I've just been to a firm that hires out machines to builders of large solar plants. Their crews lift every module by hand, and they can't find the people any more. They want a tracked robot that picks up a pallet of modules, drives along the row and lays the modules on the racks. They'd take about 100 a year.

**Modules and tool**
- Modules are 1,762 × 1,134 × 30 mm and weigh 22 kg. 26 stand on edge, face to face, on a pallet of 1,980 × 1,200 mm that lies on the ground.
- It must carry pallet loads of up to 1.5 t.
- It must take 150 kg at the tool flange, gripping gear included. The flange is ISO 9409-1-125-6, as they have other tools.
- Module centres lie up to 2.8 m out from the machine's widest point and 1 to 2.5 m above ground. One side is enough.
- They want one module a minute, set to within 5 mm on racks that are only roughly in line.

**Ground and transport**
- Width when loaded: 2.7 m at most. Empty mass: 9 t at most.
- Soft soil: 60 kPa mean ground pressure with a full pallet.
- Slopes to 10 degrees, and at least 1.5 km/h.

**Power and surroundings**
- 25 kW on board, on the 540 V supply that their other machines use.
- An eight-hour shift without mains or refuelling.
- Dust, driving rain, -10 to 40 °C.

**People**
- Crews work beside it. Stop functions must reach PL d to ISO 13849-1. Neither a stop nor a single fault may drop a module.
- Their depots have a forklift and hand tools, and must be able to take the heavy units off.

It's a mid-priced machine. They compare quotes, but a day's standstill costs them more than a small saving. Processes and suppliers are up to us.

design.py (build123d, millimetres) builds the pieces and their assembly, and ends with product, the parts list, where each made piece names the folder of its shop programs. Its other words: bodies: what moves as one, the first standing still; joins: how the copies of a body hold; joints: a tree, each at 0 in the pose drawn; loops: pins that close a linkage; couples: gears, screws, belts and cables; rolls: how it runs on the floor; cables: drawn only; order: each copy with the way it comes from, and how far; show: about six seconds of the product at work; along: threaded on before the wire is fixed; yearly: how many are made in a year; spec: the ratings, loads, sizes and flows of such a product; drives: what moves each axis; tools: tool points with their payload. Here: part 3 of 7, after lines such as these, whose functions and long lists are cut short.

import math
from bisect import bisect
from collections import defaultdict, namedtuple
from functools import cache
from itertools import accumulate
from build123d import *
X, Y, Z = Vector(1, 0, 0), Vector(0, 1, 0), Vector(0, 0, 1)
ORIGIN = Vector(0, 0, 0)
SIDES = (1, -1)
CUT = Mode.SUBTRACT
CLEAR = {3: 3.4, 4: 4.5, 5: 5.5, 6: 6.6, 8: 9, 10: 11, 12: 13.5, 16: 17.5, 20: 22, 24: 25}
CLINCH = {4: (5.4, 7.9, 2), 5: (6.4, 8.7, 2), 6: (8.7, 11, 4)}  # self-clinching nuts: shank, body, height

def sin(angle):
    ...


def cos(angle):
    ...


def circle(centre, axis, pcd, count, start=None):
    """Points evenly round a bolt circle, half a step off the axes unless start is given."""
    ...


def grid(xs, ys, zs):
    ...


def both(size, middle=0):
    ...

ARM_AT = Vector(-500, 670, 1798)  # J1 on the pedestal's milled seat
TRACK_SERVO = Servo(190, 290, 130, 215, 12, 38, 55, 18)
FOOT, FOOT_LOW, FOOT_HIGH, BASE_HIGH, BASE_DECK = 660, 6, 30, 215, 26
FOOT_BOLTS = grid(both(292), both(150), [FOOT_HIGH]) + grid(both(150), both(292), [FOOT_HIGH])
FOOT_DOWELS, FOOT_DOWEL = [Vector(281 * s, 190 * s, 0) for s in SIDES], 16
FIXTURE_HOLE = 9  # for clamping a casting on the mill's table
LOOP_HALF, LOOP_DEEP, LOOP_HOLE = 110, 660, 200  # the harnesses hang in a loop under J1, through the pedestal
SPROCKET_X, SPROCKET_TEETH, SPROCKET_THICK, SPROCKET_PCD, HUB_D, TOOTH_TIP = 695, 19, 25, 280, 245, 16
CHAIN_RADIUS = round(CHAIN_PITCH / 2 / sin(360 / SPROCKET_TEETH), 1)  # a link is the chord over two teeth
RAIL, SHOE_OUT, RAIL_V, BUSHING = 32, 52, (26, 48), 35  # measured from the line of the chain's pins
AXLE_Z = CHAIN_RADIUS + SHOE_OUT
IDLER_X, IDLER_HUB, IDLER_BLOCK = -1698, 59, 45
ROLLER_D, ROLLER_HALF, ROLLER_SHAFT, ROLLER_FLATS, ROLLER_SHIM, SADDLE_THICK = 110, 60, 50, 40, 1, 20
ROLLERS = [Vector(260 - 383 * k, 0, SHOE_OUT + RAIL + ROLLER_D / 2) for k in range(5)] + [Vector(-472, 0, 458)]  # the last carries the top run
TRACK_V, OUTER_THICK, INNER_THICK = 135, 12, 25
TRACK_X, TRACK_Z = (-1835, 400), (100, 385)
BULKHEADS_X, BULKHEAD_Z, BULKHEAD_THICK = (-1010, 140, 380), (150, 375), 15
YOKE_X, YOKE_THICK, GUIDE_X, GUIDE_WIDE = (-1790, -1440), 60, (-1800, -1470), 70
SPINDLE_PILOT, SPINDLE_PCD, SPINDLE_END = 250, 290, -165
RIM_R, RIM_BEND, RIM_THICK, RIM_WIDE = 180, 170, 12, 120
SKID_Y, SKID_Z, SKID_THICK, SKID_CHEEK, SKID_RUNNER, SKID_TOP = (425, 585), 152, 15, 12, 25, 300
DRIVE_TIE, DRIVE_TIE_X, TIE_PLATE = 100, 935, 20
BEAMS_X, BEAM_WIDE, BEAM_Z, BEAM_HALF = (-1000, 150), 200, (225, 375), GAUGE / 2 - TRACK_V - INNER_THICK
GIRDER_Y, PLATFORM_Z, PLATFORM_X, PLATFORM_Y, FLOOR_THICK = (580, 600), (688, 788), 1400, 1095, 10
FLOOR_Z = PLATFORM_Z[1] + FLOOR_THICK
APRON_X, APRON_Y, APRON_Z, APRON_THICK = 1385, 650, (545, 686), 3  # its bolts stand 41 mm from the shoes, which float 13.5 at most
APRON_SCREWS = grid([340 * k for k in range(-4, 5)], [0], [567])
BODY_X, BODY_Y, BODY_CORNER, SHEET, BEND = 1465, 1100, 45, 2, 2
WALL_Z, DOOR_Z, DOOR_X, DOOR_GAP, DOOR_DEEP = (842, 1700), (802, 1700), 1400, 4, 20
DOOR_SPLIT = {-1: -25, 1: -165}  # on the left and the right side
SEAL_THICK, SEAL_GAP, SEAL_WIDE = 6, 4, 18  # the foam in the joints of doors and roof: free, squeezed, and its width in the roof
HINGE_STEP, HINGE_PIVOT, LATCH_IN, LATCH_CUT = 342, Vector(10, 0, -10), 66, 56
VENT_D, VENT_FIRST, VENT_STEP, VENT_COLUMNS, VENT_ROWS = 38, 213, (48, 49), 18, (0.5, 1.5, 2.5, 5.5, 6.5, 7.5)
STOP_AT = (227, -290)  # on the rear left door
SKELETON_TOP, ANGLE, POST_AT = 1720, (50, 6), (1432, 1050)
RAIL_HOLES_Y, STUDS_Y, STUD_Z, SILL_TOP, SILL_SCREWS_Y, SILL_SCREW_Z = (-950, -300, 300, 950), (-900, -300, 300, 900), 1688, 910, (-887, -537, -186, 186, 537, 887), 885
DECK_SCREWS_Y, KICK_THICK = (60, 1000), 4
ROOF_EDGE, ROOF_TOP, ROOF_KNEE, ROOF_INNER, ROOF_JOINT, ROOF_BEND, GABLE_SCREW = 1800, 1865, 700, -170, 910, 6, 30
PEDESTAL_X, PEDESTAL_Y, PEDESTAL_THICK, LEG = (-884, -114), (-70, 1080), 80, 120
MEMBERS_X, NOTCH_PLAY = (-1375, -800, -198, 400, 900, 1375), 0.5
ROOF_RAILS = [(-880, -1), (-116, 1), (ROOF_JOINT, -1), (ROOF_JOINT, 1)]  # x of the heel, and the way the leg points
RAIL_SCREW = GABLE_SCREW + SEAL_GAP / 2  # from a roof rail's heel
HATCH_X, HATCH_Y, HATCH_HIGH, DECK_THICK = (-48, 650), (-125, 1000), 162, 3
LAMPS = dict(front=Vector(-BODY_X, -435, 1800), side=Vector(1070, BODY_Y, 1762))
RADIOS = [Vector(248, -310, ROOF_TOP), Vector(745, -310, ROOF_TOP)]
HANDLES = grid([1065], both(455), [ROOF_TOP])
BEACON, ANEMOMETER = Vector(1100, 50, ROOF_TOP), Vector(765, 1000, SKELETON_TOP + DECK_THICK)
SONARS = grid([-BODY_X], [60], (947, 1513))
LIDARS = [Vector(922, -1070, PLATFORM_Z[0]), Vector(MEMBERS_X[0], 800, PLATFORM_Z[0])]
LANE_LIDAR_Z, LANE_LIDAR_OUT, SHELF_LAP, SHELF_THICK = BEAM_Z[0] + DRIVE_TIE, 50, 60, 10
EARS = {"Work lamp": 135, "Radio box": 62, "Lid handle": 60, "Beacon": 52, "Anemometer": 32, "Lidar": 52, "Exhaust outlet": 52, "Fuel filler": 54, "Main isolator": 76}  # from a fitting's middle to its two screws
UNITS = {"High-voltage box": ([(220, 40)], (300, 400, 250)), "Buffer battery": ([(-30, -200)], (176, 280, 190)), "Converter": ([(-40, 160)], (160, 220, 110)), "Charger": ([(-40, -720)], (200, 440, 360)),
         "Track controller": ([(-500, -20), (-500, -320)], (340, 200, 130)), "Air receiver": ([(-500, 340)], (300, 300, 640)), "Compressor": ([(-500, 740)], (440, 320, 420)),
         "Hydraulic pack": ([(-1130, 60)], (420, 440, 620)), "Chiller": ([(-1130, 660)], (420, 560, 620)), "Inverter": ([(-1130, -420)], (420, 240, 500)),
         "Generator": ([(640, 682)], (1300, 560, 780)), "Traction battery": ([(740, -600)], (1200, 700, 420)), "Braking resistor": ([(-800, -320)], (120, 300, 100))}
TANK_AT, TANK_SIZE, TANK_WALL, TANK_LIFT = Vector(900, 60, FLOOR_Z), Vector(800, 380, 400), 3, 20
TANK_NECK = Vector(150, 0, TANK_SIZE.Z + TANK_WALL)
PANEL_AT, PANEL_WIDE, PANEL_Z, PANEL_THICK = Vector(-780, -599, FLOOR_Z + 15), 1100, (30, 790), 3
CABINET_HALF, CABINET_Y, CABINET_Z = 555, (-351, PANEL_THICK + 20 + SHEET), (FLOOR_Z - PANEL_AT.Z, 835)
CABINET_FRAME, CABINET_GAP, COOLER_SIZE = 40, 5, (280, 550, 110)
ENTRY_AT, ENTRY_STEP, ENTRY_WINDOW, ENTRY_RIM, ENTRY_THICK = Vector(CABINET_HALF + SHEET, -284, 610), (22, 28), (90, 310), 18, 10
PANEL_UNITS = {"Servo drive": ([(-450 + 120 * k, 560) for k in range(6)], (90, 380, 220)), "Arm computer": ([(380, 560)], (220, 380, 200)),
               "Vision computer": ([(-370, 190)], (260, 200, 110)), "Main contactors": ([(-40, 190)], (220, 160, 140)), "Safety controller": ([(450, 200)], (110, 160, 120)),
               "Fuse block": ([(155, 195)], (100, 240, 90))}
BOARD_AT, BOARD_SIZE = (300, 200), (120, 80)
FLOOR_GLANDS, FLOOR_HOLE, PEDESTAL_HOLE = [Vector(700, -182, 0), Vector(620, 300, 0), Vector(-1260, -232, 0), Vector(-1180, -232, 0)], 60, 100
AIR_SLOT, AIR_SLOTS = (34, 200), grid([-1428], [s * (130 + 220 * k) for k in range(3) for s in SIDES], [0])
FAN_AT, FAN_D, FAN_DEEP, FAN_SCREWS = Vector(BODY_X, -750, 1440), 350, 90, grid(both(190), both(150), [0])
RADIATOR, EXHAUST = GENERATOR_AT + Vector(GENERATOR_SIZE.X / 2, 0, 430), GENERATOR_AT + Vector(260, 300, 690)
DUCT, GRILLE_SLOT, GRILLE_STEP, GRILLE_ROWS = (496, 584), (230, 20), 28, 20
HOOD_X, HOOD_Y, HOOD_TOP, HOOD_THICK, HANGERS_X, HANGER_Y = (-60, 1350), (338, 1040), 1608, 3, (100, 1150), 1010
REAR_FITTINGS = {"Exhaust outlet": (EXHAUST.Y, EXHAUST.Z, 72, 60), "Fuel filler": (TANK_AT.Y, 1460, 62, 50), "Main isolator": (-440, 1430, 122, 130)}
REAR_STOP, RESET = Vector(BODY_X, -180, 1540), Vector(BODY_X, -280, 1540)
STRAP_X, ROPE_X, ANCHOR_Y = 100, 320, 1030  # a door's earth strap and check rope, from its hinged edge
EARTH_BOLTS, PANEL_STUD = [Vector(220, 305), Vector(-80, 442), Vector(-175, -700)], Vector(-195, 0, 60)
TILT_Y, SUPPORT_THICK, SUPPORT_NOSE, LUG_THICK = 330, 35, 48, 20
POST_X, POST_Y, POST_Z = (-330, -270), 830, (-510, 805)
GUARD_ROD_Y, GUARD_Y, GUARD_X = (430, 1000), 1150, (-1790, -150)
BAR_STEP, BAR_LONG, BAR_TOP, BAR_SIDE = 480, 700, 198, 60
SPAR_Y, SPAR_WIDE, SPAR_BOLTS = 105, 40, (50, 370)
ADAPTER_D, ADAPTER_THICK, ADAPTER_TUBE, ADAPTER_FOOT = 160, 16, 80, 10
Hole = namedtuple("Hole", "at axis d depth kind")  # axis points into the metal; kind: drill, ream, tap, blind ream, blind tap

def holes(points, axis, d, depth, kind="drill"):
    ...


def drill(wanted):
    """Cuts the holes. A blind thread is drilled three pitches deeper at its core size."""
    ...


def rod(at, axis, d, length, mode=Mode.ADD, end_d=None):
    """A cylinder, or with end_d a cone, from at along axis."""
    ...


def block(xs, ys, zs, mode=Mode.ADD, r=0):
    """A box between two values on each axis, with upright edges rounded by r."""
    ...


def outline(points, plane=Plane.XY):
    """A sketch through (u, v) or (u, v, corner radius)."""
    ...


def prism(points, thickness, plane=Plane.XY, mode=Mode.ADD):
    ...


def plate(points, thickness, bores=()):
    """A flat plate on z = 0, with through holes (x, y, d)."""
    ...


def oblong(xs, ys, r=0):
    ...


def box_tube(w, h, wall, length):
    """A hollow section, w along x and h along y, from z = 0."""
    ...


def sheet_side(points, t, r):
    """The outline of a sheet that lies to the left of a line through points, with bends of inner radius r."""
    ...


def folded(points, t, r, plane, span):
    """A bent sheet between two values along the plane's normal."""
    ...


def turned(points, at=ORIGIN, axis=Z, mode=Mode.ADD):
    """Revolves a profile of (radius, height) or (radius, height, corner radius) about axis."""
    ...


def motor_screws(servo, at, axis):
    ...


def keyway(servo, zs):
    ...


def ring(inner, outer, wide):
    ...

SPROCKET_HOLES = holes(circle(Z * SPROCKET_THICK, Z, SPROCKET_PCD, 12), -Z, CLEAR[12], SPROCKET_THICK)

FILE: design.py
def make_sprocket():
    """The chain's bushings sit in every second gap."""
    seat = BUSHING / 2 + 0.2
    with BuildPart() as sprocket:
        with BuildSketch():
            Circle(CHAIN_RADIUS + TOOTH_TIP)
            Circle(HUB_D / 2 + 0.6, mode=CUT)
            apex = CHAIN_RADIUS - seat / sin(35)
            with PolarLocations(0, SPROCKET_TEETH):
                add(outline([(apex, 0, seat), (apex + 62 * cos(35), -62 * sin(35)), (apex + 62 * cos(35), 62 * sin(35))]), mode=CUT)
        extrude(amount=SPROCKET_THICK)
        drill(SPROCKET_HOLES)
    return sprocket.part


def mirrored(half):
    """A profile and its mirror image about height 0."""
    return [*half, *((p[0], -p[1], *p[2:]) for p in half[::-1])]


# Rollers and idlers are the chain maker's: filled with oil, with thrust collars and floating face seals.
WHEEL_BORE, IDLER_TREAD = ROLLER_SHAFT / 2 + 0.05, CHAIN_RADIUS - RAIL
ROLLER_END = TRACK_V - ROLLER_SHIM
ROLLER_HOLES = [Hole(Z * (ROLLER_END * s), Z * -s, 16, 36, "bought tap") for s in SIDES]
IDLER_SCREWS = grid([10], [0], both(100))


def make_idler():
    with BuildPart() as idler:
        turned(mirrored([(WHEEL_BORE, IDLER_HUB), (46, IDLER_HUB), (50, 11, 10), (IDLER_TREAD - 24, 11, 10), (IDLER_TREAD - 19, 50, 3), (IDLER_TREAD, 50, 3), (IDLER_TREAD, 24), (IDLER_TREAD + 11, 22, 3)]))
    return idler.part


def make_idler_shaft():
    """With its two slide blocks, which butt on the yoke's arms."""
    front = YOKE_X[0] - IDLER_X
    with BuildPart() as shaft:
        rod(Z * (-IDLER_HUB - 1), Z, ROLLER_SHAFT, 2 * IDLER_HUB + 2)
        for side in SIDES:
            block((front, IDLER_BLOCK), both(YOKE_THICK / 2), ((IDLER_HUB + 0.2) * side, (TRACK_V - 2) * side), r=3)
        drill(holes(IDLER_SCREWS, X, CLEAR[12], IDLER_BLOCK))
        for p in IDLER_SCREWS:
            rod(p, -X, 22, p.X - front, CUT)
    return shaft.part


def make_track_roller():
    with BuildPart() as roller:
        turned(mirrored([(WHEEL_BORE, ROLLER_HALF), (66.5, ROLLER_HALF), (67.5, ROLLER_HALF - 1), (67.5, 51), (ROLLER_D / 2, 51), (ROLLER_D / 2, 22), (50, 22)]))
    return roller.part


def make_roller_shaft():
    r, collar = ROLLER_SHAFT / 2, ROLLER_HALF + 0.2
    with BuildPart() as shaft:
        turned(mirrored([(0, ROLLER_END), (r - 1, ROLLER_END), (r, ROLLER_END - 1), (r, collar + 22), (42, collar + 14), (42, collar), (r, collar)]))
        for end in SIDES:
            for side in SIDES:
                block(both(r), (ROLLER_FLATS / 2 * side, (r + 1) * side), ((TRACK_V - SADDLE_THICK - 3) * end, TRACK_V * end), CUT)
        drill(ROLLER_HOLES)
    return shaft.part


def make_roller_shim():
    return ring(17, 36, ROLLER_SHIM)


def make_roller_saddle():
    """Carries the flat of a roller's shaft, so that the bolt only keeps it in."""
    half, top = ROLLER_SHAFT / 2 + 0.3, ROLLER_FLATS / 2
    with BuildPart() as saddle:
        plate([(-45, -10, 3), (-half, -10, 3), (-half, top, 5), (half, top, 5), (half, -10, 3), (45, -10, 3), (45, 50, 8), (-45, 50, 8)], SADDLE_THICK)
    return saddle.part


TENSIONER_BOLTS = both(85)
YOKE_HOLES = [*holes([(IDLER_X + IDLER_BLOCK, p.Z, YOKE_THICK / 2) for p in IDLER_SCREWS], X, 12, 24, "blind tap"), *holes(grid([YOKE_X[1]], TENSIONER_BOLTS, [YOKE_THICK / 2]), -X, 12, 22, "blind tap")]


def make_idler_yoke():
    inner, outer, front = IDLER_HUB + 1, TRACK_V - 2, IDLER_X + IDLER_BLOCK
    with BuildPart() as yoke:
        plate(mirrored([(YOKE_X[1], outer, 8), (front, outer, 5), (front, inner, 5), (YOKE_X[1] - 50, inner, 12)]), YOKE_THICK)
        drill(YOKE_HOLES)
    return yoke.part


def make_guide_bar():
    with BuildPart() as bar:
        block(both(GUIDE_WIDE / 2), both(10), (0, GUIDE_X[1] - GUIDE_X[0]))
    return bar.part


def track_side(rear, thick, bores=()):
    """A side of the track frame, with an ear for the carrier roller."""
    (front, _), (low, high), ear = TRACK_X, TRACK_Z, ROLLERS[-1]
    with BuildPart() as side:
        plate([(front, low + 30, 20), (front + 60, low, 20), *rear, (ear.X + 70, high, 20), (ear.X + 45, ear.Z + 32, 15), (ear.X - 45, ear.Z + 32, 15), (ear.X - 70, high, 20), (front, high, 20)],
              thick, [*[(p.X, p.Z, CLEAR[16]) for p in ROLLERS], *bores])
    return side.part


def make_track_outer_plate():
    return track_side([(TRACK_X[1], TRACK_Z[0], 5), (TRACK_X[1], TRACK_Z[1], 5)], OUTER_THICK)


INNER_PLATE_HOLES = holes([(p.X, p.Z, INNER_THICK) for p in ROLLERS] + circle((SPROCKET_X, AXLE_Z, INNER_THICK), Z, SPINDLE_PCD, 12), -Z, CLEAR[16], INNER_THICK)


def make_track_inner_plate():
    r, centre = RIM_R + 18, Vector(SPROCKET_X, AXLE_Z)
    rear = [(TRACK_X[1], TRACK_Z[0], 50), (TRACK_X[1] + 80, AXLE_Z - r, 50), (SPROCKET_X + r, AXLE_Z - r, r - 2), (SPROCKET_X + r, AXLE_Z + r, r - 2), (TRACK_X[1] + 120, AXLE_Z + r, 50), (TRACK_X[1] - 120, TRACK_Z[1], 50)]
    return track_side(rear, INNER_THICK, [(centre.X, centre.Y, SPINDLE_PILOT + 0.5), *[(p.X, p.Y, CLEAR[16]) for p in circle(centre, Z, SPINDLE_PCD, 12)]])


BEAM_REAR = BEAMS_X[1] + BEAM_WIDE / 2


def rim_line():
    ends = []
    for side in SIDES:
        foot = Vector(BEAM_REAR, sum(BEAM_Z) / 2 + 53 * side)
        sight = Vector(SPROCKET_X, AXLE_Z) - foot
        slope = math.tan(math.atan2(sight.Y, sight.X) + side * math.asin(RIM_R / sight.length))
        ends.append([(foot.X, foot.Y), (SPROCKET_X + RIM_R, foot.Y + slope * (sight.X + RIM_R))])
    return [*ends[1], *ends[0][::-1]]


def make_drive_rim():
    """A band round the final drive, which braces the inner plate against the rear cross beam"""
    with BuildPart() as rim:
        folded(rim_line(), RIM_THICK, RIM_BEND - RIM_THICK, Plane.XY, (0, RIM_WIDE))
    return rim.part


def make_tie_plate():
    """A saddle on the rim's back, for the end of the tie"""
    first, *bends, last = rim_line()
    with BuildPart() as saddle:
        plate(oblong((SPROCKET_X + 100, DRIVE_TIE_X + DRIVE_TIE / 2 + 12), both(100, AXLE_Z), 20), TIE_PLATE)
        prism([first, *((*p, RIM_BEND) for p in bends), last], TIE_PLATE, mode=CUT)
    return saddle.part


def make_drive_tie():
    return hollow_section("Drive tie")


# The motor's guard lifts the machine over a stone. Cheek and runner bear up against the cross beam in front and the tie behind, so its bolts carry only drag.
# All 34 kN on the runner alone give 180 MPa at its notch, and bend it 1 mm of the 10 to the motor
SKID_X, SKID_KNEES, SKID_RAMPS = (BEAMS_X[1] - 75, DRIVE_TIE_X + DRIVE_TIE / 2 + 10), (BEAM_REAR + 12, DRIVE_TIE_X - DRIVE_TIE / 2 - 5), (14, 30)
SKID_SOLE = [knee + way * (BEAM_Z[0] - SKID_Z) * cos(ramp) / sin(ramp) for knee, ramp, way in zip(SKID_KNEES, SKID_RAMPS, SIDES)]
SKID_LINE = [(SKID_X[1], BEAM_Z[0]), (SKID_KNEES[1], BEAM_Z[0]), (SKID_SOLE[1], SKID_Z), (SKID_SOLE[0], SKID_Z), (SKID_KNEES[0], BEAM_Z[0]), (SKID_X[0], BEAM_Z[0])]
SKID_BOLTS = {"Cross beam": grid(both(45, BEAMS_X[1]), both(45), [BEAM_Z[0] - SKID_THICK]), "Drive tie": grid([DRIVE_TIE_X], both(45), [BEAM_Z[0] - SKID_THICK])}
SKID_HOLES = holes(sum(SKID_BOLTS.values(), []), Z, CLEAR[12], SKID_THICK)


def make_motor_skid():
    with BuildPart() as skid:
        folded(SKID_LINE, SKID_THICK, 3 * SKID_THICK, Plane.XZ, both((SKID_Y[1] - SKID_Y[0]) / 2))
        drill(SKID_HOLES)
    return skid.part


def skid_side(low, thick, notch=()):
    (front, rear), (near, far), seat = SKID_X, SKID_KNEES, BEAM_Z[0]
    with BuildPart() as side:
        plate([(front, seat), (front, seat - 26, 8), (SKID_SOLE[0] - 40, low, 100), (SKID_SOLE[1] + 40, low, 100), (rear, seat - 36, 8), (rear, seat), (far, seat, 12), (far - 20, SKID_TOP, 12),
               *notch, (near + 20, SKID_TOP, 12), (near, seat, 12)], thick)
    return side.part


def make_skid_cheek():
    return skid_side(SKID_Z - 27, SKID_CHEEK)


def make_skid_runner():
    """It passes under the motor, no lower than the rim beside it."""
    r = TRACK_SERVO.flange / 2 + 10
    return skid_side(AXLE_Z - RIM_R + 2, SKID_RUNNER, [(SPROCKET_X + r, SKID_TOP, 12), (SPROCKET_X + r, AXLE_Z - r, 80), (SPROCKET_X - r, AXLE_Z - r, 80), (SPROCKET_X - r, SKID_TOP, 12)])

def make_track_top_plate():
    with BuildPart() as top:
        plate(oblong((YOKE_X[1] - 50, TRACK_X[1]), both(TRACK_V), 3), TRACK_Z[1] - BULKHEAD_Z[1], [(BULKHEADS_X[0] - 80, 0, 60)])  # the hole is over the grease nipple
    return top.part


def make_track_bulkhead():
    with BuildPart() as bulkhead:
        plate(oblong(both(TRACK_V), BULKHEAD_Z, 3), BULKHEAD_THICK, [(v, AXLE_Z, CLEAR[12]) for v in TENSIONER_BOLTS])
    return bulkhead.part


TENSIONER_LONG = BULKHEADS_X[0] - YOKE_X[1]
TENSIONER_HOLES = holes(grid([TENSIONER_LONG], TENSIONER_BOLTS, [0]), -X, 12, 22, "bought tap")


def make_track_tensioner():
    """A preloaded recoil spring round a grease cylinder."""
    with BuildPart() as tensioner:
        for xs in ((0, 20), (TENSIONER_LONG - 22, TENSIONER_LONG)):
            block(xs, both(104), both(YOKE_THICK / 2 - 1))
        rod(ORIGIN, X, 56, TENSIONER_LONG)
        for k in range(8):
            turned([(27, 0), (56, 0, 10), (56, 22, 10), (27, 22)], X * (40 + 34 * k), X)
        rod(X * (TENSIONER_LONG - 80), Z, 14, 48)
        drill(holes(grid([0], TENSIONER_BOLTS, [0]), X, CLEAR[12], 20) + TENSIONER_HOLES)
    return tensioner.part


SPINDLE_HOLES = [*holes(circle(Z * -TRACK_V, Z, SPINDLE_PCD, 12), Z, 16, 30, "bought tap"), *holes(motor_screws(TRACK_SERVO, Z * SPINDLE_END, Z), Z, 12, 24, "bought tap")]
HUB_HOLES = holes(circle(Z * (-SPROCKET_THICK / 2), Z, SPROCKET_PCD, 12), -Z, 12, 20, "bought tap")


def make_final_drive_spindle():
    pilot = TRACK_SERVO.pilot / 2 + 0.05
    with BuildPart() as spindle:
        turned([(pilot, SPINDLE_END), (SPINDLE_PILOT / 2 - 1, SPINDLE_END), (SPINDLE_PILOT / 2, SPINDLE_END + 1), (SPINDLE_PILOT / 2, -TRACK_V), (160, -TRACK_V), (160, 30 - TRACK_V), (85, 30 - TRACK_V),
                (85, 20), (95, 20), (95, 40), (30.1, 40), (30.1, SPINDLE_END + 4), (pilot, SPINDLE_END + 4)])
        drill(SPINDLE_HOLES)
    return spindle.part


def make_final_drive_hub():
    seat = -SPROCKET_THICK / 2
    with BuildPart() as hub:
        turned([(85.1, 30.5 - TRACK_V), (HUB_D / 2, 30.5 - TRACK_V), (HUB_D / 2, seat - 20), (155, seat - 20), (155, seat), (HUB_D / 2, seat), (HUB_D / 2, 150, 8), (0, 150), (0, 130), (100, 130), (100, 19.9), (85.1, 19.9)])
        turned(oblong((HUB_D / 2 - 14, HUB_D / 2 - 11), (147, 150)), mode=CUT)  # the cover's seam
        drill(HUB_HOLES)
    return hub.part


def make_final_drive_input():
    shaft = SPINDLE_END + TRACK_SERVO.shaft_length
    with BuildPart() as sun:
        turned([(TRACK_SERVO.shaft / 2, SPINDLE_END + 8), (30, SPINDLE_END + 8), (30, 129), (0, 129), (0, shaft), (TRACK_SERVO.shaft / 2, shaft)])
        keyway(TRACK_SERVO, (SPINDLE_END + 8, shaft))
    return sun.part


# ---------------------------------------------------------------- chassis and skeleton

# Hollow sections: w, h, wall, length
TUBES = {"Cross beam": (BEAM_WIDE, BEAM_Z[1] - BEAM_Z[0], 10, 2 * BEAM_HALF), "Side member": (50, 100, 5, 2 * PLATFORM_X), "Cross member": (50, 100, 5, 2 * (PLATFORM_Y - 50)),
         "Pedestal leg": (LEG, LEG, 8, SKELETON_TOP - FLOOR_Z), "Corner post": (50, 50, 3, SKELETON_TOP - FLOOR_Z), "Door stile": (60, 30, 3, SKELETON_TOP - ANGLE[0] - FLOOR_Z),
         "Support tie": (100, 100, 6, 2 * TILT_Y - SUPPORT_THICK), "Back post": (POST_X[1] - POST_X[0], 80, 4, POST_Z[1] - POST_Z[0]), "Guard arm": (60, 60, 4, GUARD_Y - GUARD_ROD_Y[1] - 12),
         "Side guard": (40, 60, 3, GUARD_X[1] - GUARD_X[0]), "Adapter tube": (ADAPTER_TUBE, ADAPTER_TUBE, 5, BAR_TOP - ADAPTER_FOOT - ADAPTER_THICK),
         "Drive tie": (DRIVE_TIE, DRIVE_TIE, 10, 2 * (BEAM_HALF - RIM_WIDE)), "Gripper bar": (BAR_SIDE, BAR_SIDE, 3, BAR_LONG), "Gripper spar": (SPAR_WIDE, BAR_SIDE, 3, BAR_STEP - BAR_SIDE)}
DRILLED = defaultdict(list)  # the holes that each piece gets in the jig


def ears(name, middle, along):
    return [Vector(middle) + along * (EARS[name] * s) for s in SIDES]


def hollow_section(name):
    with BuildPart() as tube:
        box_tube(*TUBES[name])
        drill(DRILLED[name])
    return tube.part


for name, x in (("Cross beam", BEAMS_X[1]), ("Drive tie", DRIVE_TIE_X)):
    DRILLED[name] = holes([(p.X - x, TUBES[name][1] / 2, TUBES[name][3] / 2 + y + p.Y) for p in SKID_BOLTS[name] for y in both(sum(SKID_Y) / 2)], -Y, 12, TUBES[name][2], "tap")
DRILLED["Lidar shelf"] = holes(ears("Lidar", ORIGIN, Y), Z, 5, SHELF_THICK, "tap")


def make_lidar_shelf():
    """A lane lidar hangs under it, out of the way of falling soil"""
    with BuildPart() as shelf:
        plate(mirrored([(-LANE_LIDAR_OUT - SHELF_LAP, 70), (50, 70, 15)]), SHELF_THICK)
        drill(DRILLED["Lidar shelf"])
    return shelf.part


def make_cross_beam():
    return hollow_section("Cross beam")


DRILLED["Side member"] = holes(ears("Lidar", (0, -50, LIDARS[0].X + PLATFORM_X), Z), Y, 5, 5, "tap")
DRILLED["Cross member"] = holes(ears("Lidar", (0, -50, LIDARS[1].Y + PLATFORM_Y - 50), Z), Y, 5, 5, "tap")


def make_side_member():
    return hollow_section("Side member")


def make_cross_member():
    return hollow_section("Cross member")


def make_pedestal_leg():
    return hollow_section("Pedestal leg")


def make_corner_post():
    return hollow_section("Corner post")


def make_door_stile():
    return hollow_section("Door stile")


def make_girder():
    """Under the pedestal it rises to the floor, so that the middle legs stand on it, and the cross members lie in notches, welded up both webs

    The 43 kN by which a leg's load swings at the rated payload meet 3,000 mm2 of throat: 14 MPa, or 34 on the cross member's welds alone."""
    top, low, half = PLATFORM_Z[0], 520, TUBES["Cross member"][0] / 2 + NOTCH_PLAY
    legs = [p for x in BEAMS_X for p in ((x - 180, low, 60), (x - 80, BEAM_Z[1]), (x + 80, BEAM_Z[1]), (x + 180, low, 60))]
    webs = [p for a, b in zip(MEMBERS_X, MEMBERS_X[1:4]) for p in ((a + half, top, 9), (a + half, PLATFORM_Z[1]), (b - half, PLATFORM_Z[1]), (b - half, top, 9))]
    with BuildPart() as girder:
        plate([(-PLATFORM_X, top), (-PLATFORM_X, low, 10), *legs, (PLATFORM_X, low, 10), (PLATFORM_X, top), *webs[::-1]], GIRDER_Y[1] - GIRDER_Y[0])
    return girder.part


def make_apron():
    with BuildPart() as apron:
        plate(oblong(both(APRON_X), APRON_Z, 12), APRON_THICK, [(p.X, p.Z, CLEAR[8]) for p in APRON_SCREWS])
    return apron.part


APRON_BOSS = (25, APRON_Y - GIRDER_Y[1])
DRILLED["Apron boss"] = holes([Z * APRON_BOSS[1]], -Z, 8, 16, "blind tap")


def make_apron_boss():
    with BuildPart() as boss:
        rod(ORIGIN, Z, *APRON_BOSS)
        drill(DRILLED["Apron boss"])
    return boss.part


def unit_feet(size):
    return grid(both(size[0] / 2 - 20), both(size[1] / 2 + 15), [0])


TANK_FEET = grid(both(TANK_SIZE.X / 2 + 22), both(TANK_SIZE.Y / 2 - 40), [0])
CABINET_FEET = grid((*both(500), *both(170)), (CABINET_Y[0] + 40, -20), [CABINET_Z[0]])
FLOOR_BOLTS = [Vector(x, y) + p for spots, size in UNITS.values() for x, y in spots for p in unit_feet(size)] + [Vector(TANK_AT.X, TANK_AT.Y) + p for p in TANK_FEET] + [PANEL_AT + p - Z * FLOOR_Z for p in CABINET_FEET]
HOOD_FEET = grid((0, 430, 860, 1290), [HOOD_Y[0] + 19], [0])
ANCHORS = EARTH_BOLTS + grid([*both(DOOR_X - STRAP_X), *both(DOOR_X - ROPE_X)], both(ANCHOR_Y), [0])
DRILLED["Left floor"], DRILLED["Right floor"] = ([h for d, bolts in ((10, FLOOR_BOLTS), (6, ANCHORS + HOOD_FEET)) for h in holes([p + Z * FLOOR_THICK for p in bolts if p.Y * s > 0], -Z, d, FLOOR_THICK, "tap")] for s in (-1, 1))


def floor_half(name, side):
    with BuildPart() as floor:
        x = BODY_X - 5
        plate([(x, 0), (x, PLATFORM_Y * side, 30), (-x, PLATFORM_Y * side, 30), (-x, 0)], FLOOR_THICK, [(p.X, p.Y, FLOOR_HOLE) for p in FLOOR_GLANDS if p.Y * side > 0])
        for p in AIR_SLOTS:
            if p.Y * side > 0:
                block(both(AIR_SLOT[0] / 2, p.X), both(AIR_SLOT[1] / 2, p.Y), (0, FLOOR_THICK), CUT, r=12)
        drill(DRILLED[name])
    return floor.part


def make_left_floor():
    return floor_half("Left floor", -1)


def make_right_floor():
    return floor_half("Right floor", 1)


ARM_BOLTS = [Vector(ARM_AT.X - p.Y, ARM_AT.Y + p.X, ARM_AT.Z - SKELETON_TOP) for p in FOOT_BOLTS]
PEDESTAL_GLAND, LOOP_AT = Vector(ARM_AT.X, 30), Vector(ARM_AT.X, ARM_AT.Y - LOOP_HALF / 2)
ARM_DOWELS = [Vector(ARM_AT.X - p.Y, ARM_AT.Y + p.X, ARM_AT.Z - SKELETON_TOP) for p in FOOT_DOWELS]
ARM_SEAT_Y = both(FOOT / 2 + 10, ARM_AT.Y)  # milled flat after welding
DRILLED["Pedestal plate"] = holes(ARM_BOLTS, -Z, 24, 44, "blind tap") + holes(ARM_DOWELS, -Z, FOOT_DOWEL, 24, "blind ream")
PEDESTAL_FIXTURE = holes([(p.X, p.Y, PEDESTAL_THICK) for p in ARM_BOLTS], -Z, FIXTURE_HOLE, PEDESTAL_THICK)


def pedestal_blank():
    with BuildPart() as blank:
        plate(oblong(PEDESTAL_X, PEDESTAL_Y, 8), PEDESTAL_THICK, [(PEDESTAL_GLAND.X, PEDESTAL_GLAND.Y, PEDESTAL_HOLE), (LOOP_AT.X, LOOP_AT.Y, LOOP_HOLE)])
    return blank.part


def make_pedestal_plate():
    with BuildPart() as pedestal:
        add(pedestal_blank())
        block(PEDESTAL_X, ARM_SEAT_Y, (ARM_AT.Z - SKELETON_TOP, PEDESTAL_THICK), CUT)
        drill(PEDESTAL_FIXTURE)
        drill(DRILLED["Pedestal plate"])
    return pedestal.part


RAIL_HALF = POST_AT[1] - 25
ANGLES = {"Side rail": POST_AT[0] - 25, "Roof rail": RAIL_HALF, "End rail": RAIL_HALF, "Sill": RAIL_HALF}  # half lengths
for name, x in (("Roof rail", RAIL_SCREW), ("End rail", GABLE_SCREW - SHEET)):
    DRILLED[name] = holes(grid([x], [0], RAIL_HOLES_Y), Y, CLEAR[6], ANGLE[1]) + holes(grid([x], [0], [y * s for y in DECK_SCREWS_Y for s in SIDES]), Y, 6, ANGLE[1], "tap")
DRILLED["End rail"] += holes(grid([0], [SKELETON_TOP - STUD_Z], STUDS_Y), X, CLEAR[6], ANGLE[1])
DRILLED["Side rail"] = holes(grid([0], [SKELETON_TOP - STUD_Z], HANGERS_X), X, 6, ANGLE[1], "tap")
DRILLED["Sill"] = holes(grid([0], [SILL_TOP - SILL_SCREW_Z], SILL_SCREWS_Y), X, CLEAR[8], ANGLE[1])


def angle_bar(name):
    leg, wall = ANGLE
    with BuildPart() as bar:
        prism([(0, 0), (leg, 0), (leg, wall), (wall, wall), (wall, leg), (0, leg)], 2 * ANGLES[name], Plane.XY.offset(-ANGLES[name]))
        drill(DRILLED[name])
    return bar.part


def make_side_rail():
    return angle_bar("Side rail")


def make_roof_rail():
    return angle_bar("Roof rail")


def make_end_rail():
    return angle_bar("End rail")


def make_sill():
    return angle_bar("Sill")


def make_kick_plate():
    """Closes the gap under the rear wall, so that no spent air or exhaust is drawn back in"""
    with BuildPart() as strip:
        plate(oblong(both(RAIL_HALF), (FLOOR_Z, SILL_TOP - ANGLE[0])), KICK_THICK)
    return strip.part


# ---------------------------------------------------------------- walls, doors and roof


def end_wall(bores, slots=()):
    """Its outer face lies on x = 0."""
    back = BODY_X - DOOR_X - DOOR_GAP
    with BuildPart() as wall:
        folded([(back, BODY_Y), (0, BODY_Y), (0, -BODY_Y), (back, -BODY_Y)], SHEET, BODY_CORNER - SHEET, Plane.XY, WALL_Z)
        drill(holes(grid([0], SILL_SCREWS_Y, [SILL_SCREW_Z]), X, CLEAR[8], SHEET) + holes(grid([0], STUDS_Y, [STUD_Z]), X, 6, SHEET) + bores)
        if slots:
            with BuildSketch(Plane.YZ):
                with Locations(*slots):
                    SlotOverall(*GRILLE_SLOT)
            extrude(amount=SHEET, mode=CUT)
    return wall.part


def make_front_wall():
    return end_wall(holes([(0, p.Y, p.Z) for p in SONARS], X, 20.5, SHEET))


def make_rear_wall():
    """Its y runs against the machine's."""
    bores = holes([(0, -p.Y, p.Z) for p in (REAR_STOP, RESET)], X, 22.3, SHEET)
    bores += holes([(0, -FAN_AT.Y, FAN_AT.Z)], X, FAN_D + 2, SHEET) + holes([(0, p.Y - FAN_AT.Y, p.X + FAN_AT.Z) for p in FAN_SCREWS], X, CLEAR[5], SHEET)
    for name, (y, z, d, _) in REAR_FITTINGS.items():
        bores += holes([(0, -y, z)], X, d, SHEET) + holes(ears(name, (0, -y, z), Z), X, CLEAR[5], SHEET)
    return end_wall(bores, [(y, RADIATOR.Z + GRILLE_STEP * (k - (GRILLE_ROWS - 1) / 2)) for y in both(GRILLE_SLOT[0] / 2 + 8, -RADIATOR.Y) for k in range(GRILLE_ROWS)])


def make_duct_half():
    """Two of these lead the radiator's air to the rear wall"""
    y, z = DUCT[0] / 2, DUCT[1] / 2
    with BuildPart() as duct:
        folded([(y, SHEET - z), (y, z), (-y, z)], SHEET, BEND, Plane.YZ, (SHEET, BODY_X - RADIATOR.X - SEAL_GAP))
    return duct.part


def make_duct_seal():
    with BuildPart() as seal:
        for edge, mode in ((SEAL_WIDE / 2, Mode.ADD), (-SEAL_WIDE / 2, CUT)):
            block((0, SEAL_THICK), both(DUCT[0] / 2 + edge), both(DUCT[1] / 2 + edge), mode)
    return seal.part


def tray(xs, ys, deep):
    """A sheet whose outer face lies on z = 0, with its four edges bent down."""
    inset = SHEET + BEND + 1
    folded([(xs[1], -deep), (xs[1], 0), (xs[0], 0), (xs[0], -deep)], SHEET, BEND, Plane.XZ, (-ys[1] + inset, -ys[0] - inset))
    folded([(ys[1], -deep), (ys[1], 0), (ys[0], 0), (ys[0], -deep)], SHEET, BEND, Plane.YZ, (xs[0] + inset, xs[1] - inset))


DOORS = {"Front left door": (-1, -1), "Rear left door": (1, -1), "Vent door": (-1, 1), "Rear right door": (1, 1)}  # end and side
HINGE_SCREWS = grid([20], both(16), [0])
LATCH_SCREWS = [Vector(33 * s, 33 * s, 0) for s in SIDES]
KNOB_IN, KNOB_FROM_LATCH, KNOB_HOLE = 45, 64, 6


def door_width(name):
    end, side = DOORS[name]
    return DOOR_X - end * DOOR_SPLIT[side] - DOOR_GAP / 2


def latch_places(name):
    return grid([door_width(name) - LATCH_IN], both(HINGE_STEP), [0])


def knob_places(name):
    return grid([door_width(name) - KNOB_IN], both(HINGE_STEP - KNOB_FROM_LATCH), [0])


def door_studs(name):
    """For the earth strap and the check rope, up through the bottom flange"""
    up = Y * math.prod(DOORS[name])
    return [Vector(x, 0, -12) - up * ((DOOR_Z[1] - DOOR_Z[0]) / 2) for x in (STRAP_X, ROPE_X)], up


def latch_screws(name):
    return [p + q for p in latch_places(name) for q in LATCH_SCREWS]


def door(name, bores=()):
    """x runs from the hinged edge, y from half height, and z outward."""
    with BuildPart() as leaf:
        tray((0, door_width(name)), both((DOOR_Z[1] - DOOR_Z[0]) / 2)[::-1], DOOR_DEEP)
        for p in latch_places(name):
            block(both(LATCH_CUT / 2 + 0.3, p.X), both(LATCH_CUT / 2 + 0.3, p.Y), (-SHEET, 0), CUT, r=4)
        drill([*holes([p + Y * (HINGE_STEP * k) for p in HINGE_SCREWS for k in (-1, 0, 1)], -Z, CLEAR[5], SHEET), *holes(latch_screws(name), -Z, CLINCH[4][0], SHEET), *holes(*door_studs(name), 6, SHEET),
               *holes(knob_places(name), -Z, KNOB_HOLE, SHEET), *bores])
    return leaf.part


def make_door_buffer():
    r = KNOB_HOLE / 2
    with BuildPart() as buffer:
        turned([(0, -SHEET - 4), (r - 0.5, -SHEET - 4), (r + 0.8, -SHEET), (r, -SHEET), (r, 0), (7, 0), (7, 12, 5), (0, 12)])
    return buffer.part


def make_door_seal():
    with BuildPart() as seal:
        block(both(TUBES["Door stile"][0] / 2), (0, SEAL_THICK), (0, TUBES["Door stile"][3]))
    return seal.part


def make_front_left_door():
    return door("Front left door")


def make_rear_left_door():
    return door("Rear left door", holes([STOP_AT], -Z, 22.3, SHEET))


def make_vent_door():
    return door("Vent door", holes(grid([VENT_FIRST + VENT_STEP[0] * k for k in range(VENT_COLUMNS)], [VENT_STEP[1] * row * s for row in VENT_ROWS for s in SIDES], [0]), -Z, VENT_D, SHEET))


def make_rear_right_door():
    return door("Rear right door")


ROOF_LINE = [(ROOF_INNER, SKELETON_TOP), (ROOF_INNER, ROOF_TOP), (-ROOF_KNEE, ROOF_TOP), (-BODY_Y, ROOF_EDGE), (-BODY_Y, SKELETON_TOP)]
LID_LINE = [(-y, z) for y, z in ROOF_LINE[:1:-1]] + ROOF_LINE[2:]
DRILLED["Main roof"] = holes([p for radio in RADIOS for p in ears("Radio box", radio, X)], -Z, CLEAR[5], SHEET)
DRILLED["Rear lid"] = [*holes([*ears("Beacon", BEACON, X), *(p for handle in HANDLES for p in ears("Lid handle", handle, Y))], -Z, CLEAR[5], SHEET), *holes(ears("Work lamp", LAMPS["side"], X), -Y, CLEAR[5], SHEET)]
DRILLED["Front gable"] = holes(ears("Work lamp", (0, LAMPS["front"].Y, LAMPS["front"].Z), Y), X, CLEAR[5], SHEET)


def make_main_roof():
    with BuildPart() as roof:
        folded(ROOF_LINE, SHEET, ROOF_BEND, Plane.YZ, (-BODY_X, ROOF_JOINT - 2))  # square at the front corners
        drill(holes(RADIOS, -Z, 14, SHEET) + DRILLED["Main roof"])
    return roof.part


def make_rear_lid():
    with BuildPart() as lid:
        folded(LID_LINE, SHEET, ROOF_BEND, Plane.YZ, (ROOF_JOINT + 2, BODY_X))
        drill(holes([BEACON], -Z, 14, SHEET) + holes([LAMPS["side"]], -Y, 14, SHEET) + DRILLED["Rear lid"])
    return lid.part


def gable(line, way, bores=()):
    """Closes a roof's end: its outer face lies on x = 0, and its foot points along way."""
    inner = sheet_side(line, SHEET, ROOF_BEND)[len(line):]
    ys, knee = sorted((inner[0][0], inner[-1][0])), SKELETON_TOP + SHEET + BEND
    foot = [(0, knee + 10), (0, SKELETON_TOP), (48 * way, SKELETON_TOP)]
    with BuildPart() as end:
        prism([(y, max(z, knee), r) for y, z, r in inner], SHEET, Plane.YZ.offset(min(0, SHEET * way)))
        folded(foot[::way], SHEET, BEND, Plane.XZ, (6 - ys[1], -6 - ys[0]))
        drill([*holes(grid([GABLE_SCREW * way], [y for y in RAIL_HOLES_Y if ys[0] < y < ys[1]], [SKELETON_TOP]), Z, 8.7, SHEET), *bores])
    return end.part


def make_front_gable():
    return gable(ROOF_LINE, 1, holes([(0, LAMPS["front"].Y, LAMPS["front"].Z)], X, 14, SHEET) + DRILLED["Front gable"])


def make_rear_gable():
    return gable(ROOF_LINE, -1)


def make_lid_gable():
    return gable(LID_LINE, 1)


FRONT_DECK_SCREWS = grid((GABLE_SCREW - BODY_X, ROOF_RAILS[0][0] - RAIL_SCREW), DECK_SCREWS_Y, [0])
MIDDLE_DECK_SCREWS = grid((ROOF_RAILS[1][0] + RAIL_SCREW, ROOF_RAILS[2][0] - RAIL_SCREW), DECK_SCREWS_Y, [DECK_THICK])
HATCH_SCREWS = grid((HATCH_X[0] + 100, HATCH_X[1] - 100), (HATCH_Y[0] - 12, HATCH_Y[1] + 12), [0]) + grid((HATCH_X[0] - 12, HATCH_X[1] + 12), (0, 290, 580, 870), [0])
DECK_NUTS = HATCH_SCREWS + ears("Anemometer", (ANEMOMETER.X, ANEMOMETER.Y, 0), X)
HATCH_WALL, HATCH_GASKET = 4.2, 2
DECK_EDGE = ROOF_INNER + SEAL_GAP
DRILLED["Hatch"] = holes([p + Z * HATCH_WALL for p in HATCH_SCREWS], -Z, CLEAR[6], HATCH_WALL)


def make_front_deck():
    with BuildPart() as deck:
        tray((-BODY_X, PEDESTAL_X[0] - SEAL_GAP), (DECK_EDGE, BODY_Y), 20 + SHEET)
        drill(holes(FRONT_DECK_SCREWS, -Z, CLEAR[6], SHEET))
    return deck.part


def make_middle_deck():
    front, rear, notch = PEDESTAL_X[0], PEDESTAL_X[1] + SEAL_GAP, PEDESTAL_Y[0] - SEAL_GAP
    with BuildPart() as deck:
        plate([(front, DECK_EDGE, 1), (ROOF_JOINT - 2, DECK_EDGE, 1), (ROOF_JOINT - 2, BODY_Y, 3), (rear, BODY_Y, 3), (rear, notch, 8 + SEAL_GAP), (front, notch, 1)], DECK_THICK,
              [*((p.X, p.Y, CLEAR[6]) for p in MIDDLE_DECK_SCREWS), (ANEMOMETER.X, ANEMOMETER.Y, 14)])
        prism(oblong((HATCH_X[0] + 20, HATCH_X[1] - 20), (HATCH_Y[0] + 20, HATCH_Y[1] - 20), 60), DECK_THICK, mode=CUT)
        drill(holes(DECK_NUTS, Z, CLINCH[5][0], DECK_THICK))
    return deck.part


def foam_strip(length, thick=SEAL_THICK, wide=SEAL_WIDE):
    """Along x, with its sticky face on y = 0."""
    with BuildPart() as strip:
        block((0, length), (0, thick), (0, wide))
    return strip.part


def make_step_seal():
    """At the foot of the roof's step, pressed by both decks."""
    return foam_strip(BODY_X + ROOF_JOINT - SEAL_GAP)


def make_deck_seal():
    """Across the deck: in front of the pedestal, and in front of the rear lid."""
    return foam_strip(BODY_Y - 2 * SEAL_THICK - ROOF_INNER)


def make_eaves_seal():
    """On a side rail, pressed by the doors' top edges."""
    return foam_strip(2 * DOOR_X, 7.5, 40)


def make_pedestal_seal():
    (front, rear), (near, far) = PEDESTAL_X, PEDESTAL_Y
    with BuildPart() as seal:
        folded([(rear, far - 8), (rear, near), (front + SEAL_THICK - SEAL_GAP, near)], SEAL_THICK, 8, Plane.XY, (0, SEAL_WIDE))
    return seal.part


def make_roof_seal():
    """Round the main roof's end, pressed by the rear lid."""
    with BuildPart() as seal:
        folded(ROOF_LINE, SEAL_WIDE, 1, Plane.YZ, (0, SEAL_THICK))
    return seal.part


def make_hatch_gasket():
    with BuildPart() as gasket:
        plate(oblong((HATCH_X[0] - 24, HATCH_X[1] + 24), (HATCH_Y[0] - 24, HATCH_Y[1] + 24)), HATCH_GASKET, [(p.X, p.Y, CLEAR[5]) for p in HATCH_SCREWS])
        block(HATCH_X, HATCH_Y, (0, HATCH_GASKET), CUT)
    return gasket.part


def hatch_form(inset):
    """The hatch's dome, or with inset the tool under it."""
    with BuildPart() as dome:
        extrude(outline(oblong((HATCH_X[0] + inset, HATCH_X[1] - inset), (HATCH_Y[0] + inset, HATCH_Y[1] - inset), 90 - inset)), HATCH_HIGH - inset, dir=Z, taper=10)
        fillet(dome.edges().group_by(Axis.Z)[-1], 40 - inset)
    return dome.part


def make_hatch():
    with BuildPart() as hatch:
        plate(oblong((HATCH_X[0] - 24, HATCH_X[1] + 24), (HATCH_Y[0] - 24, HATCH_Y[1] + 24)), HATCH_WALL)
        add(hatch_form(0))
        fillet(hatch.faces().filter_by(Plane.XY).sort_by(Axis.Z)[1].inner_wires()[0].edges(), 3)
        add(hatch_form(HATCH_WALL), mode=CUT)
        drill(DRILLED["Hatch"])
    return hatch.part


# ---------------------------------------------------------------- fittings of the body, bought

HINGE_HOLES = holes([p - Z * SHEET for p in HINGE_SCREWS], -Z, 5, 5, "bought tap")


def make_hinge_hook():
    with BuildPart() as hook:
        post = DOOR_X - POST_AT[0] + 25
        prism([(10, -8), (34, -8), (34, -34), (post + 4, -34), (post + 4, -60), (post, -60), (post, -30), (30, -30), (30, -12), (10, -12)], 16, Plane.XZ.offset(-8))
        rod(HINGE_PIVOT - Y * 8, Y, 10, 16)
        rod(HINGE_PIVOT - Y * 24, Y, 5, 48)
    return hook.part


def make_hinge_leaf():
    with BuildPart() as leaf:
        for side in SIDES:
            block((6, 28), (8.2 * side, 24 * side), (-SHEET - 5, -SHEET))
            rod(HINGE_PIVOT + Y * (8.2 * side), Y * side, 11, 15.8)
        block((6, 28), both(9), (-SHEET - 2, -SHEET))
        rod(HINGE_PIVOT - Y * 25, Y, 5.1, 50, CUT)
        drill(HINGE_HOLES)
    return leaf.part


LATCH_DEEP = DOOR_DEEP + SEAL_GAP + TUBES["Door stile"][1]
LATCH_THREAD = holes([Z * (-LATCH_DEEP - 4)], Z, 5, 12, "bought tap")


def make_latch_housing():
    with BuildPart() as housing:
        block(both(39), both(39), (0, 3), r=4)
        block(both(LATCH_CUT / 2), both(LATCH_CUT / 2), (-18, 0), r=4)
        rod(Z * (0.2 - LATCH_DEEP), Z, 22, LATCH_DEEP - 10)
        block(both(25), both(25), (-14, 3), CUT, r=3)
        for side in SIDES:
            block((5 * side, 25 * side), (5 * side, 25 * side), (-14, -8))  # the handle's stops
        rod(Z * -LATCH_DEEP, Z, 14.1, LATCH_DEEP, CUT)
        drill(holes([p + Z * 3 for p in LATCH_SCREWS], -Z, CLEAR[4], 3))
    return housing.part


def make_latch_handle():
    with BuildPart() as handle:
        block(both(5), both(21), (-13.9, 1), r=2)
        block(both(1), both(4), (-8, 1), CUT)  # keyhole
        rod(Z * -LATCH_DEEP, Z, 14, LATCH_DEEP - 13.9)
        block(both(4), both(4), (-LATCH_DEEP - 4, -LATCH_DEEP))
        drill(LATCH_THREAD)
    return handle.part


def make_latch_tongue():
    """The ramps on its edges draw the door in against its seals"""
    with BuildPart() as tongue:
        block((-10, 52), both(10), (-LATCH_DEEP - 4, -LATCH_DEEP), r=4)
        block(both(4.05), both(4.05), (-LATCH_DEEP - 4, -LATCH_DEEP), CUT)
        for s in SIDES:
            prism([(2 * s, -LATCH_DEEP), (10 * s, -LATCH_DEEP), (10 * s, -LATCH_DEEP - 3)], 26, Plane.YZ.offset(26), CUT)
    return tongue.part


def make_stop_button_body():
    with BuildPart() as body:
        turned([(0, -13), (11, -13), (11, 0), (14.75, 0), (14.75, 11, 1.2), (9.2, 11), (9.2, 5), (0, 5)])
    return body.part


def make_stop_button_head():
    with BuildPart() as head:
        turned([(0, 10), (9, 10), (9, 20), (20, 20, 1.5), (20, 39, 9.5), (0, 39)])
    return head.part


def make_stop_button_nut():
    with BuildPart() as nut:
        turned(oblong((11, 14.5), (-SHEET - 6, -SHEET)))
        for p in circle(Z * (-SHEET - 6), Z, 29, 12, 0):
            rod(p, Z, 2.9, 6, CUT)
    return nut.part


def make_stop_button_contacts():
    with BuildPart() as contacts:
        block(both(14.75), both(14.75), (-19, -13), r=2)
        block(both(9.85), both(19), (-47, -19))
    return contacts.part


def make_reset_button():
    """Its cap is drawn fast in the bezel"""
    with BuildPart() as button:
        turned([(0, -40), (9.5, -40), (9.5, -13), (11, -13), (11, 0), (14.75, 0), (14.75, 11, 1.2), (12, 11), (12, 9), (0, 9)])
    return button.part


GLANDED, GLAND_LONG = ("Work lamp", "Radio box", "Beacon", "Anemometer"), 12  # their cable glands reach through the sheet


def fitting_foot(name, wide):
    block(both(EARS[name] + 9), both(wide / 2), (0, 3), r=6)
    if name in GLANDED:
        rod(Z * -GLAND_LONG, Z, 13, GLAND_LONG)
    drill(holes(ears(name, Z * 3, X), -Z, CLEAR[5], 3))


def make_work_lamp():
    with BuildPart() as lamp:
        fitting_foot("Work lamp", 62)
        block(both(126), both(31), (0, 34), r=5)
        block(both(118), both(24), (32, 34), CUT, r=3)
    return lamp.part


def make_radio_box():
    with BuildPart() as radio:
        fitting_foot("Radio box", 70)
        block(both(52), both(40), (0, 45), r=8)
        turned([(0, 45), (36, 45), (30, 66, 12), (0, 66)])  # satellite antenna
        for side in SIDES:
            rod((42 * side, 28 * side, 45), Z, 12, 150, end_d=7)
    return radio.part


def make_lid_handle():
    with BuildPart() as handle:
        fitting_foot("Lid handle", 22)
        prism([(-48, 0), (48, 0), (48, 44, 14), (-48, 44, 14)], 20, Plane.XZ.offset(-10))
        prism([(-37, 3), (37, 3), (37, 33, 6), (-37, 33, 6)], 20, Plane.XZ.offset(-10), CUT)
    return handle.part


def make_beacon():
    with BuildPart() as beacon:
        fitting_foot("Beacon", 40)
        turned([(0, 0), (44, 0), (44, 60), (38, 64), (34, 165, 24), (0, 165)])
    return beacon.part


def make_anemometer():
    """The cup wheel is drawn fast on its stem"""
    with BuildPart() as gauge:
        fitting_foot("Anemometer", 50)
        turned([(0, 0), (24, 0), (24, 70), (19, 80), (19, 160), (24, 164), (24, 186, 6), (0, 186)])
        for angle in (0, 120, 240):
            way = Vector(cos(angle), sin(angle))
            rod(Z * 174, way, 6, 62)
            turned([(0, -8), (22, -8), (22, 14, 18), (0, 14)], Z * 174 + way * 76, Z.cross(way))
    return gauge.part


def make_lidar():
    with BuildPart() as lidar:
        fitting_foot("Lidar", 50)
        block(both(43), both(40), (0, 48), r=8)
        turned([(0, 48), (36, 48), (30, 86, 10), (0, 86)])
    return lidar.part


def wall_fitting(name, neck):
    """The flange, and what reaches through the rear wall."""
    _, _, hole, deep = REAR_FITTINGS[name]
    fitting_foot(name, hole + 16)
    rod(ORIGIN, -Z, hole - 2, 20)
    rod(ORIGIN, -Z, neck, deep)
    return deep


def make_exhaust_outlet():
    with BuildPart() as outlet:
        deep = wall_fitting("Exhaust outlet", 50)
        rod(ORIGIN, Z, 70, 70)  # heat guard
        rod(ORIGIN, Z, 50, 90)
        rod(Z * -deep, Z, 46, deep + 90, CUT)
    return outlet.part


def make_fuel_filler():
    with BuildPart() as filler:
        wall_fitting("Fuel filler", 50)
        turned([(0, 0), (30, 0), (30, 10), (42, 10), (42, 34, 6), (0, 34)])
    return filler.part


def make_main_isolator():
    """Its handle is drawn fast, switched on"""
    with BuildPart() as isolator:
        wall_fitting("Main isolator", 118)
        rod(ORIGIN, Z, 76, 16)
        block(both(46), both(9), (16, 44), r=4)
    return isolator.part


def make_extract_fan():
    """With a finger guard inside and a rain louvre outside. Its impeller is drawn fast"""
    r = FAN_D / 2
    with BuildPart() as fan:
        plate(oblong(both(r + 25), both(r + 8), 8), 3, [(p.X, p.Y, CLEAR[5]) for p in FAN_SCREWS])
        rod(ORIGIN, -Z, FAN_D, FAN_DEEP)
        block(both(r + 3), both(r + 3), (0, 34), r=6)
        block(both(r), both(r), (3, 34), CUT, r=3)
        rod(Z * 3, -Z, FAN_D - 8, FAN_DEEP + 3, CUT)
        for x in range(-150, 151, 30):
            prism([(x + 15, 5), (x + 18, 5), (x - 15, 33), (x - 18, 33)], FAN_D + 2, Plane.XZ.offset(-r - 1))
        rod(Z * -FAN_DEEP, Z, 120, FAN_DEEP - 12)
        for angle in range(0, 360, 60):
            way = Vector(cos(angle), sin(angle))
            rod(Z * (3 - FAN_DEEP), way, 5, r - 2)
            prism([(-30, -58), (-25, -58), (30, -22), (25, -22)], r - 60, Plane(way * 50, x_dir=Z.cross(way), z_dir=way))
        for radius in range(68, 165, 12):
            turned(oblong((radius, radius + 3), (-FAN_DEEP, 6 - FAN_DEEP)))
    return fan.part


def make_sonar():
    with BuildPart() as sonar:
        turned([(0, -40), (10, -40), (10, 0), (15, 0), (14, 5), (0, 5)])
    return sonar.part


# ---------------------------------------------------------------- inside the body


def make_tank_shell():
    half, high = TANK_SIZE.Y / 2, TANK_SIZE.Z
    with BuildPart() as shell:
        folded([(-half, high), (-half, TANK_LIFT), (half + 8, TANK_LIFT)], TANK_WALL, TANK_WALL, Plane.YZ, both(TANK_SIZE.X / 2 - TANK_WALL))
    return shell.part


def make_tank_end():
    x = TANK_SIZE.X / 2 - TANK_WALL
    with BuildPart() as end:
        folded([(x, TANK_SIZE.Z + 8), (x, 0), (x + 48, 0)], TANK_WALL, TANK_WALL, Plane.XZ, both(TANK_SIZE.Y / 2 + 8))
        drill(holes([p for p in TANK_FEET if p.X > 0], Z, CLEAR[10], TANK_WALL))
    return end.part


def make_tank_lid():
    with BuildPart() as lid:
        half = TANK_SIZE.Y / 2
        folded([(half, TANK_LIFT + TANK_WALL - TANK_SIZE.Z), (half, TANK_WALL), (-half - 8, TANK_WALL)], TANK_WALL, TANK_WALL, Plane.YZ, both(TANK_SIZE.X / 2 - TANK_WALL))
        drill(holes([(TANK_NECK.X, 0, TANK_WALL)], -Z, 60.3, TANK_WALL))
    return lid.part

def make_tank_filler():
    """A neck for the filler hose, with level sender and suction pipe."""
    with BuildPart() as filler:
        turned([(0, -360), (6, -360), (6, -10), (30, -10), (30, 0), (36, 0), (36, 4), (30, 4), (30, 55), (25, 55), (25, 70), (0, 70)])
    return filler.part


FUEL_GLANDS = grid(both(12, TANK_AT.X + TANK_NECK.X), [HOOD_Y[0]], [FLOOR_Z + TANK_NECK.Z + 40])


def make_engine_hood():
    """Firewall and heat shield: parts engine and silencer from tank, electrics and hatch. The hole in its top lets the driver reach a screw of the rear lid."""
    near, far = HOOD_Y
    with BuildPart() as hood:
        folded([(far, HOOD_TOP - 20), (far, HOOD_TOP), (near, HOOD_TOP), (near, FLOOR_Z), (near + 31, FLOOR_Z)], HOOD_THICK, HOOD_THICK, Plane.YZ, HOOD_X)
        drill([*holes([p + Z * FLOOR_Z for p in HOOD_FEET], Z, CLEAR[6], HOOD_THICK), *holes(FUEL_GLANDS, Y, 14, HOOD_THICK),
               *holes(grid(HANGERS_X, [HANGER_Y], [HOOD_TOP]), -Z, CLINCH[6][0], HOOD_THICK), *holes([(ROOF_JOINT + RAIL_SCREW, RAIL_HOLES_Y[-1], HOOD_TOP)], -Z, 30, HOOD_THICK)])
    return hood.part


RAIL_INSIDE = POST_AT[1] + 25 - ANGLE[1]


def make_hood_hanger():
    with BuildPart() as hanger:
        folded([(HANGER_Y - 15, HOOD_TOP), (RAIL_INSIDE, HOOD_TOP), (RAIL_INSIDE, STUD_Z + 15)], HOOD_THICK, HOOD_THICK, Plane.YZ, both(20))
        drill(holes([(0, HANGER_Y, HOOD_TOP)], Z, CLEAR[6], HOOD_THICK) + holes([(0, RAIL_INSIDE, STUD_Z)], -Y, CLEAR[6], HOOD_THICK))
    return hanger.part


def panel_ears(size):
    return grid([0], both(size[1] / 2 + 12), [0])


BOARD_HOLES = grid(both(BOARD_SIZE[0] / 2 - 5), both(BOARD_SIZE[1] / 2 - 5), [0])
PANEL_NUTS = [Vector(x + p.X, 0, z + p.Y) for spots, size in PANEL_UNITS.values() for x, z in spots for p in panel_ears(size)]
PANEL_BOLTS = grid((-520, 232, 520), [CABINET_Y[1]], (PANEL_Z[0] + 25, PANEL_Z[1] - 25))
CABINET_HIGH = CABINET_Z[1] - CABINET_Z[0]
CABINET_MOUTH = Vector(CABINET_HALF, CABINET_HIGH / 2 - CABINET_FRAME)  # half the opening
COVER_SCREWS = grid([(CABINET_MOUTH.X + 26) * k / 2 for k in range(-2, 3)], both(CABINET_MOUTH.Y + 26), [0]) + grid(both(CABINET_MOUTH.X + 26), both((CABINET_MOUTH.Y + 26) / 3), [0])
COOLER_AT, COOLER_PORTS, COOLER_PORT_D = Vector(-CABINET_HALF - SHEET, sum(CABINET_Y) / 2, 440), both(160), 150
COOLER_SCREWS = grid(both(110), both(COOLER_SIZE[1] / 2 + 12), [0])
ENTRY_SCREWS = grid(both((ENTRY_WINDOW[0] + ENTRY_RIM) / 2), (*both(ENTRY_WINDOW[1] / 2), 0), [0])


def make_control_panel():
    """Its face lies on y = 0, with two stiffening edges behind."""
    half, t = PANEL_WIDE / 2, PANEL_THICK
    with BuildPart() as panel:
        folded([(-half, 20), (-half, 0), (half, 0), (half, 20)], t, t, Plane.XY, PANEL_Z)
        drill([*holes([(p.X, 0, p.Z) for p in PANEL_BOLTS], Y, CLEAR[6], t), *holes([(BOARD_AT[0] + p.X, 0, BOARD_AT[1] + p.Y) for p in BOARD_HOLES], Y, 4.2, t),
               *holes(PANEL_NUTS, Y, CLINCH[5][0], t), *holes([PANEL_STUD], Y, 6, t)])
    return panel.part


def make_cabinet_shell():
    """Floor, back and roof; ends and frame are welded on all round."""
    (front, back), (low, high) = CABINET_Y, CABINET_Z
    with BuildPart() as shell:
        folded([(front, low), (back, low), (back, high), (front, high)], SHEET, BEND, Plane.YZ, both(CABINET_HALF))
        drill(holes(CABINET_FEET, Z, CLEAR[10], SHEET) + holes(PANEL_BOLTS, -Y, 6, SHEET))
    return shell.part


def cabinet_end(middle, screws, bores=()):
    (front, back), (low, high) = CABINET_Y, CABINET_Z
    plate([(front, low), (back, low, SHEET + BEND), (back, high, SHEET + BEND), (front, high)], SHEET, [*((middle.Y + p.X, middle.Z + p.Y, CLINCH[5][0]) for p in screws), *bores])


def make_cooler_end():
    with BuildPart() as end:
        cabinet_end(COOLER_AT, COOLER_SCREWS, [(COOLER_AT.Y, COOLER_AT.Z + z, COOLER_PORT_D) for z in COOLER_PORTS])
    return end.part


def make_entry_end():
    with BuildPart() as end:
        cabinet_end(ENTRY_AT, ENTRY_SCREWS)
        block(both(ENTRY_WINDOW[0] / 2, ENTRY_AT.Y), both(ENTRY_WINDOW[1] / 2, ENTRY_AT.Z), (0, SHEET), CUT, r=5)
    return end.part


def cabinet_border(inner, outer, thick):
    """A flat border round the cabinet's opening, between two distances from it."""
    for edge, mode in ((outer, Mode.ADD), (inner, CUT)):
        block(both(CABINET_MOUTH.X + edge), both(CABINET_MOUTH.Y + edge), (0, thick), mode, r=4)


def make_cabinet_frame():
    with BuildPart() as frame:
        cabinet_border(0, CABINET_FRAME, PANEL_THICK)
        drill(holes(COVER_SCREWS, Z, 7.1, PANEL_THICK))
    return frame.part


def make_cabinet_seal():
    """It lies inside the cover's screws, whose standoffs let it be squeezed by 29%."""
    with BuildPart() as seal:
        cabinet_border(1, 1 + SEAL_WIDE, CABINET_GAP + SEAL_THICK - SEAL_GAP)
    return seal.part


def make_cabinet_cover():
    half = [size + CABINET_FRAME - 1 for size in CABINET_MOUTH]
    with BuildPart() as cover:
        tray(both(half[0])[::-1], both(half[1])[::-1], 15)
        drill(holes(COVER_SCREWS, -Z, CLEAR[5], SHEET))
    return cover.part
